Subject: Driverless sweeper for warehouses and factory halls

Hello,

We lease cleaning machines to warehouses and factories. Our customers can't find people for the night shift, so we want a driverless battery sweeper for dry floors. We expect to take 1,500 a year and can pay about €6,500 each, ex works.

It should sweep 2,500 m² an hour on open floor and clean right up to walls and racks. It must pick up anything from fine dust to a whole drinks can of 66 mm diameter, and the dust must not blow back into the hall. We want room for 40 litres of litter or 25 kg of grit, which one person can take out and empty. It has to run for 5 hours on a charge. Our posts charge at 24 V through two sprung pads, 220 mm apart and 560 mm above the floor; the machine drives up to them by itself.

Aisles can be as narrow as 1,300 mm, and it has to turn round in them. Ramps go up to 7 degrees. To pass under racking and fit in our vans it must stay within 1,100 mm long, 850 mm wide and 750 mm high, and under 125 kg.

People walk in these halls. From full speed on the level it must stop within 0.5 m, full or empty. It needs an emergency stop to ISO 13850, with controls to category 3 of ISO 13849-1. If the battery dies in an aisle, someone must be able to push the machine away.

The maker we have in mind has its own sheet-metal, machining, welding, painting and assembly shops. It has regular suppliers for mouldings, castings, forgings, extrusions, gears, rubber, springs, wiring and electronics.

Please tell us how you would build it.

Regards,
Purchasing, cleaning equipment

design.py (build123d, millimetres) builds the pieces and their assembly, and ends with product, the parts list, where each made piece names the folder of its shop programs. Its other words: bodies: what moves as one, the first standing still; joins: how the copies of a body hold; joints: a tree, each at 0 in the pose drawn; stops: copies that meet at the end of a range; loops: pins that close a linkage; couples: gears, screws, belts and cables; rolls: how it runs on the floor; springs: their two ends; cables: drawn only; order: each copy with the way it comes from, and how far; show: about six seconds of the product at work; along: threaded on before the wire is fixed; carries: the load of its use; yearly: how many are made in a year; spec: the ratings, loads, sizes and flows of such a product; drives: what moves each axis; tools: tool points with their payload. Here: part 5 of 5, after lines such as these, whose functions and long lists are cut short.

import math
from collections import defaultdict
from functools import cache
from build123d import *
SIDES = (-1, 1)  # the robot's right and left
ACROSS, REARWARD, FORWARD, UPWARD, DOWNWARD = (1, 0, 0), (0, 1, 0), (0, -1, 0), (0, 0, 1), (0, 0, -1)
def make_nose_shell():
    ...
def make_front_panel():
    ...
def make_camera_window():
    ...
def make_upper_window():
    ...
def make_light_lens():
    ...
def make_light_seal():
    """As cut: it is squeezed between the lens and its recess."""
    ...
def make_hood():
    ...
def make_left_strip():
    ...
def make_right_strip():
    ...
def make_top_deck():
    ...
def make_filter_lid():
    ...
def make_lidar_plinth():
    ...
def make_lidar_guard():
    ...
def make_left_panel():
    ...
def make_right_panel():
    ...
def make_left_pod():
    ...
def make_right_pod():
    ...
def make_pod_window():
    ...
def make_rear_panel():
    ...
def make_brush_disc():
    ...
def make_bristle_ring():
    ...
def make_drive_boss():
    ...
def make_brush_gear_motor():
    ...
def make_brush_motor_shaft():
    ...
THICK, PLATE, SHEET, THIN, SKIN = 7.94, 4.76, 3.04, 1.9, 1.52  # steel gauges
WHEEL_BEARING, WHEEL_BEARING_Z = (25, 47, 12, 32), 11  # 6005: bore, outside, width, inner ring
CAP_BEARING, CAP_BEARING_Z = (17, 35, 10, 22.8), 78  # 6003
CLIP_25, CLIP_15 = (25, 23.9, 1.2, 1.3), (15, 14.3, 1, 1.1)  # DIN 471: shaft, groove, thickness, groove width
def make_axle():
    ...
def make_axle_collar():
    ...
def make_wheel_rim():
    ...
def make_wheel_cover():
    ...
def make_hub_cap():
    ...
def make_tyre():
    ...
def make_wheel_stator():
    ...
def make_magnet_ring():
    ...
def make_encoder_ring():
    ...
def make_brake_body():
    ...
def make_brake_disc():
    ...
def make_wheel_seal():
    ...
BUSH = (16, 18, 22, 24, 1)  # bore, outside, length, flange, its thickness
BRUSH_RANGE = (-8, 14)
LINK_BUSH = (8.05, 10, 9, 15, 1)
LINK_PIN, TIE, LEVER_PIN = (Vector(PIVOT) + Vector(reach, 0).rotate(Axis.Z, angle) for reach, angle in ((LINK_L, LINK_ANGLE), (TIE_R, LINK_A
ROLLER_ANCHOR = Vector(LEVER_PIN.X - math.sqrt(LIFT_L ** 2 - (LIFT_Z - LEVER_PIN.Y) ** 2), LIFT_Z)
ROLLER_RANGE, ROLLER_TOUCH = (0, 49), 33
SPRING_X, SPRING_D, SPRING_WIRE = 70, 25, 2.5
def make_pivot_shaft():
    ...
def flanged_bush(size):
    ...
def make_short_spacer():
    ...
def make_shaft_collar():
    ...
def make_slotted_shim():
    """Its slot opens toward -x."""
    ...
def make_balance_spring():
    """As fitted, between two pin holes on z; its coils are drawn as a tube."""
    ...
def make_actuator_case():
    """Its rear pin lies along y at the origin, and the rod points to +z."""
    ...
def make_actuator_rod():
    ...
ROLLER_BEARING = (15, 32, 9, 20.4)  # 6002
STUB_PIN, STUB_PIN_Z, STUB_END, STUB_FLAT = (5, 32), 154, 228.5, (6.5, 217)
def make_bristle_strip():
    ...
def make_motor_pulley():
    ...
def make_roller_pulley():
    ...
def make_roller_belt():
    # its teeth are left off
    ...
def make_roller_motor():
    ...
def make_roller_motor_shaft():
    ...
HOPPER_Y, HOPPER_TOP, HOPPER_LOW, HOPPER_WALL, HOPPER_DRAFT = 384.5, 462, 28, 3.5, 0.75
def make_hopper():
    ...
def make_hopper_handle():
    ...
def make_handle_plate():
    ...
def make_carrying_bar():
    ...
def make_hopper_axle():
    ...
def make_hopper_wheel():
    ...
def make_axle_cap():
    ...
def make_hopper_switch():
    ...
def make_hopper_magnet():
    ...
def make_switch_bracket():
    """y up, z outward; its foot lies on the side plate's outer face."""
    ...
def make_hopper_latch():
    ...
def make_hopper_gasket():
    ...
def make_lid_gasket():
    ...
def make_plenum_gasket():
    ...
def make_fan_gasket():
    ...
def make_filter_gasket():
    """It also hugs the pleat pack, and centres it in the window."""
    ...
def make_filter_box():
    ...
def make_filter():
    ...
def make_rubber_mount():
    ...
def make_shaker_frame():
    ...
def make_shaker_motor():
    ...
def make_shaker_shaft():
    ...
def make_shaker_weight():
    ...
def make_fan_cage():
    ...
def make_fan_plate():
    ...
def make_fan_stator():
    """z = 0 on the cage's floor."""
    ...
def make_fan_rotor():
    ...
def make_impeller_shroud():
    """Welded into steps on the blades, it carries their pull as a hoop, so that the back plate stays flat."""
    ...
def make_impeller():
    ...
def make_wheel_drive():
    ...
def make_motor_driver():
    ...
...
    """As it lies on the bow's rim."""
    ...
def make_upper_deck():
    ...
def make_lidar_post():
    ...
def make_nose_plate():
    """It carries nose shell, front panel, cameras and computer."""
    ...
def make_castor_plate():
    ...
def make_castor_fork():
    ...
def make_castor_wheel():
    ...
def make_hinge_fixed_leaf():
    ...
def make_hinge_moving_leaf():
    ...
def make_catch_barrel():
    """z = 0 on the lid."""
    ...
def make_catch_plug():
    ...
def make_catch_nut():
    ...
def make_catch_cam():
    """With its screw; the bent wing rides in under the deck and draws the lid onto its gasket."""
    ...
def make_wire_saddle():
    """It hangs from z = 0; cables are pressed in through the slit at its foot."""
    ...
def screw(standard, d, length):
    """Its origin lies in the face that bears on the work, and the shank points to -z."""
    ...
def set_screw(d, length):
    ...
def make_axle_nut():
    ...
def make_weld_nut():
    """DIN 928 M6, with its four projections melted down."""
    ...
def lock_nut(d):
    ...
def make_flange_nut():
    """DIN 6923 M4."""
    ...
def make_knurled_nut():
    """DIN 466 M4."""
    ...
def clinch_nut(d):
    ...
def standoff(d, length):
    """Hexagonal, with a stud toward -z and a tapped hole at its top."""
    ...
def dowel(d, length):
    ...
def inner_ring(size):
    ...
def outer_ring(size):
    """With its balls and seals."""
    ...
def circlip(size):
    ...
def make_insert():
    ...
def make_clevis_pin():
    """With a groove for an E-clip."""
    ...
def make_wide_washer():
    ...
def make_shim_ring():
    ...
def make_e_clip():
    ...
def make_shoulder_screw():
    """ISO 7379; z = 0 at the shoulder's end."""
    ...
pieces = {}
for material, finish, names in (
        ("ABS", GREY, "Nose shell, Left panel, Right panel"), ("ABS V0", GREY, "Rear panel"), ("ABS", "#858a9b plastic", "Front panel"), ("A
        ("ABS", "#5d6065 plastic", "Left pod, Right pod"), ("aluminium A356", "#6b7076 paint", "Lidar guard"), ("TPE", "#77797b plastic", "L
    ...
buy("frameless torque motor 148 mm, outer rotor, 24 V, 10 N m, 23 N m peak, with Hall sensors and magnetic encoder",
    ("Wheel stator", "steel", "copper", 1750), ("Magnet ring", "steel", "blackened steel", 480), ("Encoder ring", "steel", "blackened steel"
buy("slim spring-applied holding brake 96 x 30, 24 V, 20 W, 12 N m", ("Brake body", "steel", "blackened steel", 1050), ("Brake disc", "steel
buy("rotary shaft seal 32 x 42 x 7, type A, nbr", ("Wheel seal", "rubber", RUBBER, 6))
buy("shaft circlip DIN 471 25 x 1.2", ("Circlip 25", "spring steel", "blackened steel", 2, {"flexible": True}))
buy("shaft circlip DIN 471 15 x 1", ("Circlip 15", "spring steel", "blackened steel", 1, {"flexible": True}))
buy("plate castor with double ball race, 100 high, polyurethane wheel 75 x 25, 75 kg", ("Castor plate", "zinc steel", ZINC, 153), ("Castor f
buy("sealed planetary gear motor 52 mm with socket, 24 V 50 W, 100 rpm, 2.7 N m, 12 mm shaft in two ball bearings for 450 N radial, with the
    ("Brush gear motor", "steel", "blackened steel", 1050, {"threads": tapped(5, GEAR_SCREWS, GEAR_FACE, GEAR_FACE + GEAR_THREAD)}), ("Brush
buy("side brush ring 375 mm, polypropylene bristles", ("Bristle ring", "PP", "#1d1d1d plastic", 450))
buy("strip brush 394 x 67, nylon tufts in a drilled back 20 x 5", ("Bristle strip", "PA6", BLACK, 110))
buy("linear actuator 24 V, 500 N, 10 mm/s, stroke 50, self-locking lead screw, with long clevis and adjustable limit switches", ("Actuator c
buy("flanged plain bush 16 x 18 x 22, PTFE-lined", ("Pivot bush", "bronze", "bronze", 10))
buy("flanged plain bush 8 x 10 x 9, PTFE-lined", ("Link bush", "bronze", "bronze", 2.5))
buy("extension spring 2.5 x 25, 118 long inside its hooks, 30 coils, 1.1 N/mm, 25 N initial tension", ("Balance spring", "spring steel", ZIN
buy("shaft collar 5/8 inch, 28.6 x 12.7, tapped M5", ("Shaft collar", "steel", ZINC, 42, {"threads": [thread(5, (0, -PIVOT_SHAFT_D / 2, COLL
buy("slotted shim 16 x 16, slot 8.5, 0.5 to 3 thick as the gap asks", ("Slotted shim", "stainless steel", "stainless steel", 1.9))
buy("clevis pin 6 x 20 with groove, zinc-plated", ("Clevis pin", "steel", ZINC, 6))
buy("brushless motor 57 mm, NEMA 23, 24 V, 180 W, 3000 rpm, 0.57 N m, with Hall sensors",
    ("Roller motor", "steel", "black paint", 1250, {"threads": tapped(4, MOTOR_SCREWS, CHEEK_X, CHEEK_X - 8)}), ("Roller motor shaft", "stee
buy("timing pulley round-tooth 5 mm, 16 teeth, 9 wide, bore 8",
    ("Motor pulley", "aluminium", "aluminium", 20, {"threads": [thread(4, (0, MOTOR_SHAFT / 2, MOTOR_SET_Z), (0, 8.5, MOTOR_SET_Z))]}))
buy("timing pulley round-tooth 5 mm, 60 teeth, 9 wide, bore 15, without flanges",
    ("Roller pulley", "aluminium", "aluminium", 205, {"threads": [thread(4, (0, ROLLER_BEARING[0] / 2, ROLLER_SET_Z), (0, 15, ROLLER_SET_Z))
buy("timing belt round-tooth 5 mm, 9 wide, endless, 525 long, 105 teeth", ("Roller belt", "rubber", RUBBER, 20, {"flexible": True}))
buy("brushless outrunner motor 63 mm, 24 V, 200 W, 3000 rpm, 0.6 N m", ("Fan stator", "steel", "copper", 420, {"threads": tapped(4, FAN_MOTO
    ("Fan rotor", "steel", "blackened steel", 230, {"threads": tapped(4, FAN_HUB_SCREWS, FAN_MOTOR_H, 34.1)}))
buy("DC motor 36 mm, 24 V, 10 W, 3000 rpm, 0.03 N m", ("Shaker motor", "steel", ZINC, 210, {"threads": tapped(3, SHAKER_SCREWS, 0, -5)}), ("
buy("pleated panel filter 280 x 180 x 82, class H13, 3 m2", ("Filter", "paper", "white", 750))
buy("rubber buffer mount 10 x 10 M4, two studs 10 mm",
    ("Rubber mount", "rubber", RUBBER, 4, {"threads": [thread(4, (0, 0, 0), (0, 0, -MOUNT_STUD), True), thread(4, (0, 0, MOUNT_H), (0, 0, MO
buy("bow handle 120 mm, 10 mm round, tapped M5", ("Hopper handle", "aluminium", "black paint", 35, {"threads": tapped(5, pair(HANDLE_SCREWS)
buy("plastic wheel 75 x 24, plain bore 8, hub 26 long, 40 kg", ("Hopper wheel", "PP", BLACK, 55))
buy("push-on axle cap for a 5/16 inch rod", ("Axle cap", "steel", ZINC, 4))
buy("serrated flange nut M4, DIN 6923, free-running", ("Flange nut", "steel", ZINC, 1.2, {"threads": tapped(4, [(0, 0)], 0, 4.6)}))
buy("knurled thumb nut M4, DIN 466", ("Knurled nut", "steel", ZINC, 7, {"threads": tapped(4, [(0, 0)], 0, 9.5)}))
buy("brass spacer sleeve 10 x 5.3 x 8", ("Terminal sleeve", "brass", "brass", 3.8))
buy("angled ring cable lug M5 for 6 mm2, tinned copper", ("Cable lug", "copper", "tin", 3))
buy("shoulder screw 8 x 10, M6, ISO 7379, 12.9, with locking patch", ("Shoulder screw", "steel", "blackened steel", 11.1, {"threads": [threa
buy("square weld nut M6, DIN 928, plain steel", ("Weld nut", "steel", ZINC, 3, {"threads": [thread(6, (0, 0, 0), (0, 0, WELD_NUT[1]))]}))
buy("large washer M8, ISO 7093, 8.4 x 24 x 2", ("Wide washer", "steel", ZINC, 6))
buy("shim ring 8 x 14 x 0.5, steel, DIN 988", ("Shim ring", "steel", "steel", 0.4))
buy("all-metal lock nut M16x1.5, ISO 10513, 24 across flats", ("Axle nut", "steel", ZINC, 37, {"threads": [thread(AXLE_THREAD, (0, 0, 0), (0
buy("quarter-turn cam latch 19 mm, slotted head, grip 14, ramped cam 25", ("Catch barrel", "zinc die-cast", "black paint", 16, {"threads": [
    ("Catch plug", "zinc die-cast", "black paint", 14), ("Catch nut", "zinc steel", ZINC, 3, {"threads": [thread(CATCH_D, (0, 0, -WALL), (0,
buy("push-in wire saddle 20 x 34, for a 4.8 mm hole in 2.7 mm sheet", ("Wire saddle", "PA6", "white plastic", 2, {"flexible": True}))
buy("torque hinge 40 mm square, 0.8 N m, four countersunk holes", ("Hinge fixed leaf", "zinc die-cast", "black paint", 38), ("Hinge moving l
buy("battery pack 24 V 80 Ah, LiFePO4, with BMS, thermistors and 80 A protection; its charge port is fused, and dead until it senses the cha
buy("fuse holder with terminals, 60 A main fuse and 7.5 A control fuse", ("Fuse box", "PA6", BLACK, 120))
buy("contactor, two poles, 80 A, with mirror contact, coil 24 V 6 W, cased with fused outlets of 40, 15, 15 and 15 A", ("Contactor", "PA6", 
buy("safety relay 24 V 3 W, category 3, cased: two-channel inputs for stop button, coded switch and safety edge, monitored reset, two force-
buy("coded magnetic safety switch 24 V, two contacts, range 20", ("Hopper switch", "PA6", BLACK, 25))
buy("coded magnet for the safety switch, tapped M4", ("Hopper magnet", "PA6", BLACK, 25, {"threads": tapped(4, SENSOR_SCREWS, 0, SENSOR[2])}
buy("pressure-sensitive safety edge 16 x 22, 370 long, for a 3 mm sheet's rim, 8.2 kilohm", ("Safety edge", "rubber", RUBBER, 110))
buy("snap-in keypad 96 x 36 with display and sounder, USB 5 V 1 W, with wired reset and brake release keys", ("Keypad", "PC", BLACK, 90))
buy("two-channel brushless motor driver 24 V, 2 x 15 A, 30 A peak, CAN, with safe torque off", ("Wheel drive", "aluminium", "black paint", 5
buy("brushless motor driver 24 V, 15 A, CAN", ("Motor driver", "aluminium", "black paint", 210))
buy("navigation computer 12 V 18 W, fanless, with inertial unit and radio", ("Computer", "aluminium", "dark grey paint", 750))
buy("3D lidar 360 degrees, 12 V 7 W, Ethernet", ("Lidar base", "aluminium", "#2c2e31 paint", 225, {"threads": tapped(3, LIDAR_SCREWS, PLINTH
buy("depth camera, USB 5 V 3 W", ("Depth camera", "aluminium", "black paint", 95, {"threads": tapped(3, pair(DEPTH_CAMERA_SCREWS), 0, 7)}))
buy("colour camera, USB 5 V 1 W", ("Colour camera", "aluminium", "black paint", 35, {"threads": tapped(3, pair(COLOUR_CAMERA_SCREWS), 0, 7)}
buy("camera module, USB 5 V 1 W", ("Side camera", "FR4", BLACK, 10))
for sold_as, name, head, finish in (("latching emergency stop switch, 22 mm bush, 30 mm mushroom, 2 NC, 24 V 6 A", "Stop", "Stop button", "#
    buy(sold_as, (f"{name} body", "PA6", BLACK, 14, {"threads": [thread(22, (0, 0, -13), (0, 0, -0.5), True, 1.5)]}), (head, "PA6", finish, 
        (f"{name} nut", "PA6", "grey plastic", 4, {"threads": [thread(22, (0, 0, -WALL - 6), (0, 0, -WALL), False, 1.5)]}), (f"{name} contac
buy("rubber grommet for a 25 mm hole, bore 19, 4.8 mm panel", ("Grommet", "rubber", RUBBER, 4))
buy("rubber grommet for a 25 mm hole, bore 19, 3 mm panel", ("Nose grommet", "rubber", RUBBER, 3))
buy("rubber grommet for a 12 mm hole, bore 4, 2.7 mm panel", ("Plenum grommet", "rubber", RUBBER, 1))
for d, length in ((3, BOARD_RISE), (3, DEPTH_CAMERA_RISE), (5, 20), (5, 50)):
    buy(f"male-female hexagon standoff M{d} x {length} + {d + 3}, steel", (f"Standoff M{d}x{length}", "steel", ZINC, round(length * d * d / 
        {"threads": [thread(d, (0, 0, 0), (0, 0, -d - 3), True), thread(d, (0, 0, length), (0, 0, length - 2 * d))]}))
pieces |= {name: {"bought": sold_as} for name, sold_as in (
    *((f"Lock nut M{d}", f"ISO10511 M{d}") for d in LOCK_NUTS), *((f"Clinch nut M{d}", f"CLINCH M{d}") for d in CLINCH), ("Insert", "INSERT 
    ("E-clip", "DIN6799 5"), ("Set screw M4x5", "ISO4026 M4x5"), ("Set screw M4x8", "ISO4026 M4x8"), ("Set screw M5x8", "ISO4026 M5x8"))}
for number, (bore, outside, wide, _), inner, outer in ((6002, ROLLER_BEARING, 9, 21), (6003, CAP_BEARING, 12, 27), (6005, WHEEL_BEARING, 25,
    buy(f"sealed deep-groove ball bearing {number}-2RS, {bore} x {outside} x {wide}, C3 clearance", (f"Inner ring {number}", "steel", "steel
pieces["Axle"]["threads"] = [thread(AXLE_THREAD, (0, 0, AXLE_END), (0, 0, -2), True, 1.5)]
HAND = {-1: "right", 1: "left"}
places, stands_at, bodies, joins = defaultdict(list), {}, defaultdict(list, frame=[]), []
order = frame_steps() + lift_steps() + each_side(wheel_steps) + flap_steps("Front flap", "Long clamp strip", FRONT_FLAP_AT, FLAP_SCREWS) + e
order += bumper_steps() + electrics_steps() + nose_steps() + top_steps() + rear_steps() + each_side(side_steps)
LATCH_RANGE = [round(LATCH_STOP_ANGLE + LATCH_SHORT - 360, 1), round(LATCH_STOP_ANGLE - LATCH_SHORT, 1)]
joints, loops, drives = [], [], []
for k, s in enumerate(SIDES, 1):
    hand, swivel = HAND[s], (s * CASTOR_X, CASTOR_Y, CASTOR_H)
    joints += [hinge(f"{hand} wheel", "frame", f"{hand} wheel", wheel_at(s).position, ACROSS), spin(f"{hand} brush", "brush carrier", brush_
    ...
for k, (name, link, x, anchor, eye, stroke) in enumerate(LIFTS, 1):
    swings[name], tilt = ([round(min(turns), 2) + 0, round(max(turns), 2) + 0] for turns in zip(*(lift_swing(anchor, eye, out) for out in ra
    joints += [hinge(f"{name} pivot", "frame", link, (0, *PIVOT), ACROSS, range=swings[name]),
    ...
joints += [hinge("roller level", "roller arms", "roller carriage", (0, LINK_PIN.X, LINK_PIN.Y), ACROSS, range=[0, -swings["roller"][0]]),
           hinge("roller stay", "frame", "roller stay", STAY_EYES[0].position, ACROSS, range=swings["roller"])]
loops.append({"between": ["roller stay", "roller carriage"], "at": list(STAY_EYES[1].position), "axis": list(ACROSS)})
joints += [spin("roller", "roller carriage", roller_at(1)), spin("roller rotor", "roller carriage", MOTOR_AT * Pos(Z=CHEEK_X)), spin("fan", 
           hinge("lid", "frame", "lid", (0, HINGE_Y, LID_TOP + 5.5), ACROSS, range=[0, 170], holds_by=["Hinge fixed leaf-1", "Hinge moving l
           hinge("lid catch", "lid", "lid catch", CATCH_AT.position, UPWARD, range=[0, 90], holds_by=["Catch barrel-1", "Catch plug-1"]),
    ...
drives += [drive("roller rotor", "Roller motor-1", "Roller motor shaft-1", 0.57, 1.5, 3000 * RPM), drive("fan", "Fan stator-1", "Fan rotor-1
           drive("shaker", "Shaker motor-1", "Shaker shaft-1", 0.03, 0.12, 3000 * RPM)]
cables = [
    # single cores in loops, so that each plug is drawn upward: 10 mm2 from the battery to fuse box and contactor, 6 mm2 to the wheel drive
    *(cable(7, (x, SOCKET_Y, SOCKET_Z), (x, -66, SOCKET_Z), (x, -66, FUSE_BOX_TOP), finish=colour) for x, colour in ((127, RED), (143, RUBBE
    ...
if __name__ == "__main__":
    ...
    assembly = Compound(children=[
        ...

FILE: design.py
        *[at * make_pivot_shaft() for at in places["Pivot shaft"]],  # Pivot shaft
        *[at * make_short_spacer() for at in places["Short spacer"]],  # Short spacer
        *[at * make_belt_cover() for at in places["Belt cover"]],  # Belt cover
        *[at * make_axle() for at in places["Axle"]],  # Axle
        *[at * make_wheel_rim() for at in places["Wheel rim"]],  # Wheel rim
        *[at * make_wheel_cover() for at in places["Wheel cover"]],  # Wheel cover
        *[at * make_hub_cap() for at in places["Hub cap"]],  # Hub cap
        *[at * make_tyre() for at in places["Tyre"]],  # Tyre
        *[at * make_axle_collar() for at in places["Axle collar"]],  # Axle collar
        *[at * make_drive_boss() for at in places["Drive boss"]],  # Drive boss
        *[at * make_brush_disc() for at in places["Brush disc"]],  # Brush disc
        *[at * make_bumper_bow() for at in places["Bumper bow"]],  # Bumper bow
        *[at * make_battery_strap() for at in places["Battery strap"]],  # Battery strap
        *[at * make_battery_pad() for at in places["Battery pad"]],  # Battery pad
        *[at * make_switch_bracket() for at in places["Switch bracket"]],  # Switch bracket
        *[at * make_control_board() for at in places["Control board"]],  # Control board
        *[at * make_board_cover() for at in places["Board cover"]],  # Board cover
        *[at * make_nose_plate() for at in places["Nose plate"]],  # Nose plate
        *[at * make_nose_shell() for at in places["Nose shell"]],  # Nose shell
        *[at * make_front_panel() for at in places["Front panel"]],  # Front panel
        *[at * make_light_board() for at in places["Light board"]],  # Light board
        *[at * make_camera_window() for at in places["Camera window"]],  # Camera window
        *[at * make_upper_window() for at in places["Upper window"]],  # Upper window
        *[at * make_light_seal() for at in places["Light seal"]],  # Light seal
        *[at * make_light_lens() for at in places["Light lens"]],  # Light lens
        *[at * make_upper_deck() for at in places["Upper deck"]],  # Upper deck
        *[at * make_hood() for at in places["Hood"]],  # Hood
        *[at * make_filter_box() for at in places["Filter box"]],  # Filter box
        *[at * make_plenum_gasket() for at in places["Plenum gasket"]],  # Plenum gasket
        *[at * make_filter_gasket() for at in places["Filter gasket"]],  # Filter gasket
        *[at * make_fan_gasket() for at in places["Fan gasket"]],  # Fan gasket
        *[at * make_lidar_post() for at in places["Lidar post"]],  # Lidar post
        *[at * make_shaker_frame() for at in places["Shaker frame"]],  # Shaker frame
        *[at * make_shaker_weight() for at in places["Shaker weight"]],  # Shaker weight
        *[at * make_top_deck() for at in places["Top deck"]],  # Top deck
        *[at * make_filter_lid() for at in places["Filter lid"]],  # Filter lid
        *[at * make_lid_gasket() for at in places["Lid gasket"]],  # Lid gasket
        *[at * make_right_strip() for at in places["Right strip"]],  # Right strip
        *[at * make_left_strip() for at in places["Left strip"]],  # Left strip
        *[at * make_lidar_plinth() for at in places["Lidar plinth"]],  # Lidar plinth
        *[at * make_lidar_guard() for at in places["Lidar guard"]],  # Lidar guard
        *[at * make_fan_cage() for at in places["Fan cage"]],  # Fan cage
        *[at * make_impeller() for at in places["Impeller"]],  # Impeller
        *[at * make_impeller_shroud() for at in places["Impeller shroud"]],  # Impeller shroud
        *[at * make_fan_plate() for at in places["Fan plate"]],  # Fan plate
        *[at * make_hopper_gasket() for at in places["Hopper gasket"]],  # Hopper gasket
        *[at * make_rear_panel() for at in places["Rear panel"]],  # Rear panel
        *[at * make_charge_contact() for at in places["Charge contact"]],  # Charge contact
        *[at * make_hopper() for at in places["Hopper"]],  # Hopper
        *[at * make_handle_plate() for at in places["Handle plate"]],  # Handle plate
        *[at * make_carrying_bar() for at in places["Carrying bar"]],  # Carrying bar
        *[at * make_hopper_axle() for at in places["Hopper axle"]],  # Hopper axle
        *[at * make_hopper_latch() for at in places["Hopper latch"]],  # Hopper latch
        *[at * make_right_pod() for at in places["Right pod"]],  # Right pod
        *[at * make_pod_window() for at in places["Pod window"]],  # Pod window
        *[at * make_right_panel() for at in places["Right panel"]],  # Right panel
        *[at * make_left_pod() for at in places["Left pod"]],  # Left pod
        *[at * make_left_panel() for at in places["Left panel"]],  # Left panel
        *[at * grommet(PLATE) for at in places["Grommet"]],  # Grommet
        *[at * grommet(SHEET) for at in places["Nose grommet"]],  # Nose grommet
        *[at * make_castor_plate() for at in places["Castor plate"]],  # Castor plate
        *[at * make_castor_fork() for at in places["Castor fork"]],  # Castor fork
        *[at * make_castor_wheel() for at in places["Castor wheel"]],  # Castor wheel
        *[at * flanged_bush(BUSH) for at in places["Pivot bush"]],  # Pivot bush
        *[at * flanged_bush(LINK_BUSH) for at in places["Link bush"]],  # Link bush
        *[at * make_shaft_collar() for at in places["Shaft collar"]],  # Shaft collar
        *[at * make_slotted_shim() for at in places["Slotted shim"]],  # Slotted shim
        *[at * make_balance_spring() for at in places["Balance spring"]],  # Balance spring
        *[at * make_bristle_strip() for at in places["Bristle strip"]],  # Bristle strip
        *[at * make_roller_motor() for at in places["Roller motor"]],  # Roller motor
        *[at * make_roller_motor_shaft() for at in places["Roller motor shaft"]],  # Roller motor shaft
        *[at * make_motor_pulley() for at in places["Motor pulley"]],  # Motor pulley
        *[at * make_roller_pulley() for at in places["Roller pulley"]],  # Roller pulley
        *[at * make_roller_belt() for at in places["Roller belt"]],  # Roller belt
        *[at * make_brush_gear_motor() for at in places["Brush gear motor"]],  # Brush gear motor
        *[at * make_brush_motor_shaft() for at in places["Brush motor shaft"]],  # Brush motor shaft
        *[at * make_actuator_case() for at in places["Actuator case"]],  # Actuator case
        *[at * make_actuator_rod() for at in places["Actuator rod"]],  # Actuator rod
        *[at * make_clevis_pin() for at in places["Clevis pin"]],  # Clevis pin
        *[at * make_e_clip() for at in places["E-clip"]],  # E-clip
        *[at * make_magnet_ring() for at in places["Magnet ring"]],  # Magnet ring
        *[at * make_encoder_ring() for at in places["Encoder ring"]],  # Encoder ring
        *[at * make_wheel_seal() for at in places["Wheel seal"]],  # Wheel seal
        *[at * make_wheel_stator() for at in places["Wheel stator"]],  # Wheel stator
        *[at * make_brake_body() for at in places["Brake body"]],  # Brake body
        *[at * make_brake_disc() for at in places["Brake disc"]],  # Brake disc
        *[at * make_axle_nut() for at in places["Axle nut"]],  # Axle nut
        *[at * make_bristle_ring() for at in places["Bristle ring"]],  # Bristle ring
        *[at * make_battery() for at in places["Battery"]],  # Battery
        *[at * make_wheel_drive() for at in places["Wheel drive"]],  # Wheel drive
        *[at * make_fuse_box() for at in places["Fuse box"]],  # Fuse box
        *[at * make_contactor() for at in places["Contactor"]],  # Contactor
        *[at * make_safety_relay() for at in places["Safety relay"]],  # Safety relay
        *[at * make_safety_edge() for at in places["Safety edge"]],  # Safety edge
        *[at * make_hopper_switch() for at in places["Hopper switch"]],  # Hopper switch
        *[at * make_hopper_magnet() for at in places["Hopper magnet"]],  # Hopper magnet
        *[at * make_keypad() for at in places["Keypad"]],  # Keypad
        *[at * make_terminal_sleeve() for at in places["Terminal sleeve"]],  # Terminal sleeve
        *[at * make_cable_lug() for at in places["Cable lug"]],  # Cable lug
        *[at * make_motor_driver() for at in places["Motor driver"]],  # Motor driver
        *[at * make_insert() for at in places["Insert"]],  # Insert
        *[at * make_depth_camera() for at in places["Depth camera"]],  # Depth camera
        *[at * make_colour_camera() for at in places["Colour camera"]],  # Colour camera
        *[at * make_computer() for at in places["Computer"]],  # Computer
        *[at * make_weld_nut() for at in places["Weld nut"]],  # Weld nut
        *[at * make_plenum_grommet() for at in places["Plenum grommet"]],  # Plenum grommet
        *[at * make_wire_saddle() for at in places["Wire saddle"]],  # Wire saddle
        *[at * make_lidar_base() for at in places["Lidar base"]],  # Lidar base
        *[at * make_lidar_dome() for at in places["Lidar dome"]],  # Lidar dome
        *[at * make_rubber_mount() for at in places["Rubber mount"]],  # Rubber mount
        *[at * make_filter() for at in places["Filter"]],  # Filter
        *[at * make_shaker_shaft() for at in places["Shaker shaft"]],  # Shaker shaft
        *[at * make_shaker_motor() for at in places["Shaker motor"]],  # Shaker motor
        *[at * make_hinge_fixed_leaf() for at in places["Hinge fixed leaf"]],  # Hinge fixed leaf
        *[at * make_hinge_moving_leaf() for at in places["Hinge moving leaf"]],  # Hinge moving leaf
        *[at * make_catch_barrel() for at in places["Catch barrel"]],  # Catch barrel
        *[at * make_catch_plug() for at in places["Catch plug"]],  # Catch plug
        *[at * make_catch_nut() for at in places["Catch nut"]],  # Catch nut
        *[at * make_catch_cam() for at in places["Catch cam"]],  # Catch cam
        *[at * make_switch_body() for at in places["Stop body"]],  # Stop body
        *[at * make_stop_button() for at in places["Stop button"]],  # Stop button
        *[at * make_switch_nut() for at in places["Stop nut"]],  # Stop nut
        *[at * make_switch_contacts() for at in places["Stop contacts"]],  # Stop contacts
        *[at * make_switch_body() for at in places["Key body"]],  # Key body
        *[at * make_switch_key() for at in places["Switch key"]],  # Switch key
        *[at * make_switch_nut() for at in places["Key nut"]],  # Key nut
        *[at * make_switch_contacts() for at in places["Key contacts"]],  # Key contacts
        *[at * make_fan_stator() for at in places["Fan stator"]],  # Fan stator
        *[at * make_fan_rotor() for at in places["Fan rotor"]],  # Fan rotor
        *[at * make_hopper_handle() for at in places["Hopper handle"]],  # Hopper handle
        *[at * make_hopper_wheel() for at in places["Hopper wheel"]],  # Hopper wheel
        *[at * make_axle_cap() for at in places["Axle cap"]],  # Axle cap
        *[at * make_flange_nut() for at in places["Flange nut"]],  # Flange nut
        *[at * make_knurled_nut() for at in places["Knurled nut"]],  # Knurled nut
        *[at * make_wide_washer() for at in places["Wide washer"]],  # Wide washer
        *[at * make_shim_ring() for at in places["Shim ring"]],  # Shim ring
        *[at * make_shoulder_screw() for at in places["Shoulder screw"]],  # Shoulder screw
        *[at * make_side_camera() for at in places["Side camera"]],  # Side camera
        *[at * screw("ISO7380", 3, 8) for at in places["Button screw M3x8"]],  # Button screw M3x8
        *[at * screw("ISO7380", 3, 6) for at in places["Button screw M3x6"]],  # Button screw M3x6
        *[at * screw("ISO7380", 4, 10) for at in places["Button screw M4x10"]],  # Button screw M4x10
        *[at * screw("ISO7380", 4, 12) for at in places["Button screw M4x12"]],  # Button screw M4x12
        *[at * screw("ISO7380", 4, 20) for at in places["Button screw M4x20"]],  # Button screw M4x20
        *[at * screw("ISO7380", 4, 6) for at in places["Button screw M4x6"]],  # Button screw M4x6
        *[at * screw("ISO7380", 4, 8) for at in places["Button screw M4x8"]],  # Button screw M4x8
        *[at * screw("ISO7380", 5, 10) for at in places["Button screw M5x10"]],  # Button screw M5x10
        *[at * screw("ISO7380", 5, 12) for at in places["Button screw M5x12"]],  # Button screw M5x12
        *[at * screw("ISO7380", 5, 14) for at in places["Button screw M5x14"]],  # Button screw M5x14
        *[at * screw("ISO7380", 5, 16) for at in places["Button screw M5x16"]],  # Button screw M5x16
        *[at * screw("ISO7380", 5, 20) for at in places["Button screw M5x20"]],  # Button screw M5x20
        *[at * screw("ISO7380", 5, 8) for at in places["Button screw M5x8"]],  # Button screw M5x8
        *[at * screw("ISO7380", 8, 10) for at in places["Button screw M8x10"]],  # Button screw M8x10
        *[at * screw("ISO7380", 8, 16) for at in places["Button screw M8x16"]],  # Button screw M8x16
        *[at * screw("ISO4762", 4, 12) for at in places["Cap screw M4x12"]],  # Cap screw M4x12
        *[at * screw("ISO4762", 5, 20) for at in places["Cap screw M5x20"]],  # Cap screw M5x20
        *[at * screw("ISO4762", 5, 8) for at in places["Cap screw M5x8"]],  # Cap screw M5x8
        *[at * circlip(CLIP_15) for at in places["Circlip 15"]],  # Circlip 15
        *[at * circlip(CLIP_25) for at in places["Circlip 25"]],  # Circlip 25
        *[at * clinch_nut(4) for at in places["Clinch nut M4"]],  # Clinch nut M4
        *[at * clinch_nut(5) for at in places["Clinch nut M5"]],  # Clinch nut M5
        *[at * screw("ISO10642", 4, 8) for at in places["Countersunk screw M4x8"]],  # Countersunk screw M4x8
        *[at * screw("ISO10642", 4, 14) for at in places["Countersunk screw M4x14"]],  # Countersunk screw M4x14
        *[at * screw("ISO10642", 4, 16) for at in places["Countersunk screw M4x16"]],  # Countersunk screw M4x16
        *[at * dowel(*STUB_PIN) for at in places["Drive pin"]],  # Drive pin
        *[at * inner_ring(ROLLER_BEARING) for at in places["Inner ring 6002"]],  # Inner ring 6002
        *[at * inner_ring(CAP_BEARING) for at in places["Inner ring 6003"]],  # Inner ring 6003

        *[at * inner_ring(WHEEL_BEARING) for at in places["Inner ring 6005"]],  # Inner ring 6005
        *[at * lock_nut(4) for at in places["Lock nut M4"]],  # Lock nut M4
        *[at * lock_nut(5) for at in places["Lock nut M5"]],  # Lock nut M5
        *[at * outer_ring(ROLLER_BEARING) for at in places["Outer ring 6002"]],  # Outer ring 6002
        *[at * outer_ring(CAP_BEARING) for at in places["Outer ring 6003"]],  # Outer ring 6003
        *[at * outer_ring(WHEEL_BEARING) for at in places["Outer ring 6005"]],  # Outer ring 6005
        *[at * set_screw(4, 5) for at in places["Set screw M4x5"]],  # Set screw M4x5
        *[at * set_screw(4, 8) for at in places["Set screw M4x8"]],  # Set screw M4x8
        *[at * set_screw(5, 8) for at in places["Set screw M5x8"]],  # Set screw M5x8
        *[at * standoff(3, 35) for at in places["Standoff M3x35"]],  # Standoff M3x35
        *[at * standoff(3, 8) for at in places["Standoff M3x8"]],  # Standoff M3x8
        *[at * standoff(5, 20) for at in places["Standoff M5x20"]],  # Standoff M5x20
        *[at * standoff(5, 50) for at in places["Standoff M5x50"]],  # Standoff M5x50
        *[at * screw("TAPPING", 2.9, 9.5) for at in places["Tapping screw 2.9x9.5"]],  # Tapping screw 2.9x9.5
        *[at * screw("TAPPING", 4.2, 13) for at in places["Tapping screw 4.2x13"]],  # Tapping screw 4.2x13
    ])

product = {
    "name": "Beetle driverless floor sweeper",
    "yearly": 1500,
    "pieces": pieces,
    "bodies": dict(bodies),
    "joins": joins,
    "joints": joints,
    "stops": [{"joint": "latch", "at": end, "between": ["Hopper latch-1", "Cap screw M5x8-1"]} for end in LATCH_RANGE],
    "loops": loops,
    "springs": [{"copy": "Balance spring-1", "from": ["frame", [SPRING_X, ROLLER_ANCHOR.X, ROLLER_ANCHOR.Y]], "to": ["roller arms", [SPRING_X, LEVER_PIN.X, LEVER_PIN.Y]]}],
    "couples": [{"follows": "roller", "drive": "roller rotor", "between": ["Roller pulley-1", "Motor pulley-1"], "belt": "Roller belt-1"}],
    "drives": drives,
    "tools": [{"on": "Hopper-1", "at": [0, HOPPER_Y, HOPPER_LOW + HOPPER_WALL], "payload_kg": 25}],
    "rolls": {"along": list(FORWARD), "wheels": [[f"{HAND[s]} {joint}", f"{tyre}-{k}"] for k, s in enumerate(SIDES, 1) for joint, tyre in (("wheel", "Tyre"), ("castor roll", "Castor wheel"))]},
    # Rails. Battery: 24 V, 80 Ah, 80 A at most, charged at 24 A through the two rear contacts.
    #   Drive rail, 24 V: 60 A fuse, then the two-pole contactor, each outlet fused: 40 A to the wheel drive, 15 A each to the roller's and the fan's driver,
    #     15 A to the board's terminal "drive rail" for brushes, lifts, shaker and brakes.
    #   Control rail, 24 V: 7.5 A fuse and key switch, to the control board, which feeds the safety relay and makes 12 V 3 A (computer, lidar) and 5 V 0.5 A (controller, CAN).
    # Stop, category 1. The safety relay watches both contacts of the stop button, both of the hopper switch, and the safety edge. It signals a stop at once, and the wheel drive
    #   ramps down at 2 m/s2. After 0.6 s its first output drops the contactor, and so all drives and both brakes; its second takes the wheel
    #   drive's torque off and cuts the brakes' supply again. It closes only on the keypad's reset key, and only if the contactor's mirror contact has dropped.
    #   The wheel drive's current limit for rearward torque is set to 12 N m a wheel, the brakes' own, so that the castors stay down in a stop downhill too.
    #   Full speed is set to 1.1 m/s, and to 0.5 m/s downhill, reached before the ramp by the map; the board drops the brakes if that is passed. The fan is set to 2,100 rpm.
    #   The board reads both its signal and the drive rail. While the brake release key is held, the control rail lifts the brakes. The filter lid needs a tool, and has no switch.
    # Loads. Wheel motors, their Hall sensors, encoders and brakes: wheel drive, one lead through each axle; the brakes' 2 x 0.8 A come from the terminal "brakes".
    #   Roller and fan motors: their drivers, one lead each. The three drivers hang on the CAN line "drive bus".
    #   Brush motors (2.8 A) and shaker (0.6 A): MOSFETs at "left brush", "right brush" and "shaker". Lifts (2 A): bridges at "brush lift" and "roller lift".
    #   Light board: "lights". Computer: "computer power" and "computer bus"; lidar, keypad and the four cameras: one cable each to the computer.
    "cables": cables,
    "order": order,
    "show": [{"move": {"roller lift": ROLLER_TOUCH, "brush lift": BRUSH_RANGE[1]}, "seconds": 1}, {"light": True, "seconds": 0.3},
             {"move": {"roll": 600, "left brush": -720, "right brush": 720, "roller rotor": -5400, "fan": 3600}, "seconds": 3, "steady": True},
             {"move": {"roller lift": 0, "brush lift": BRUSH_RANGE[0]}, "seconds": 1}, {"move": {"shaker": 1440}, "seconds": 0.7, "steady": True}],
    "carries": [{"on": ["Hopper-1"], "newtons": 250}],
    "spec": {"size": [990, 750, 680], "grams": 117000, "volts": 24, "watts": 400, "run_hours": 5},  # watts: the mean draw
}
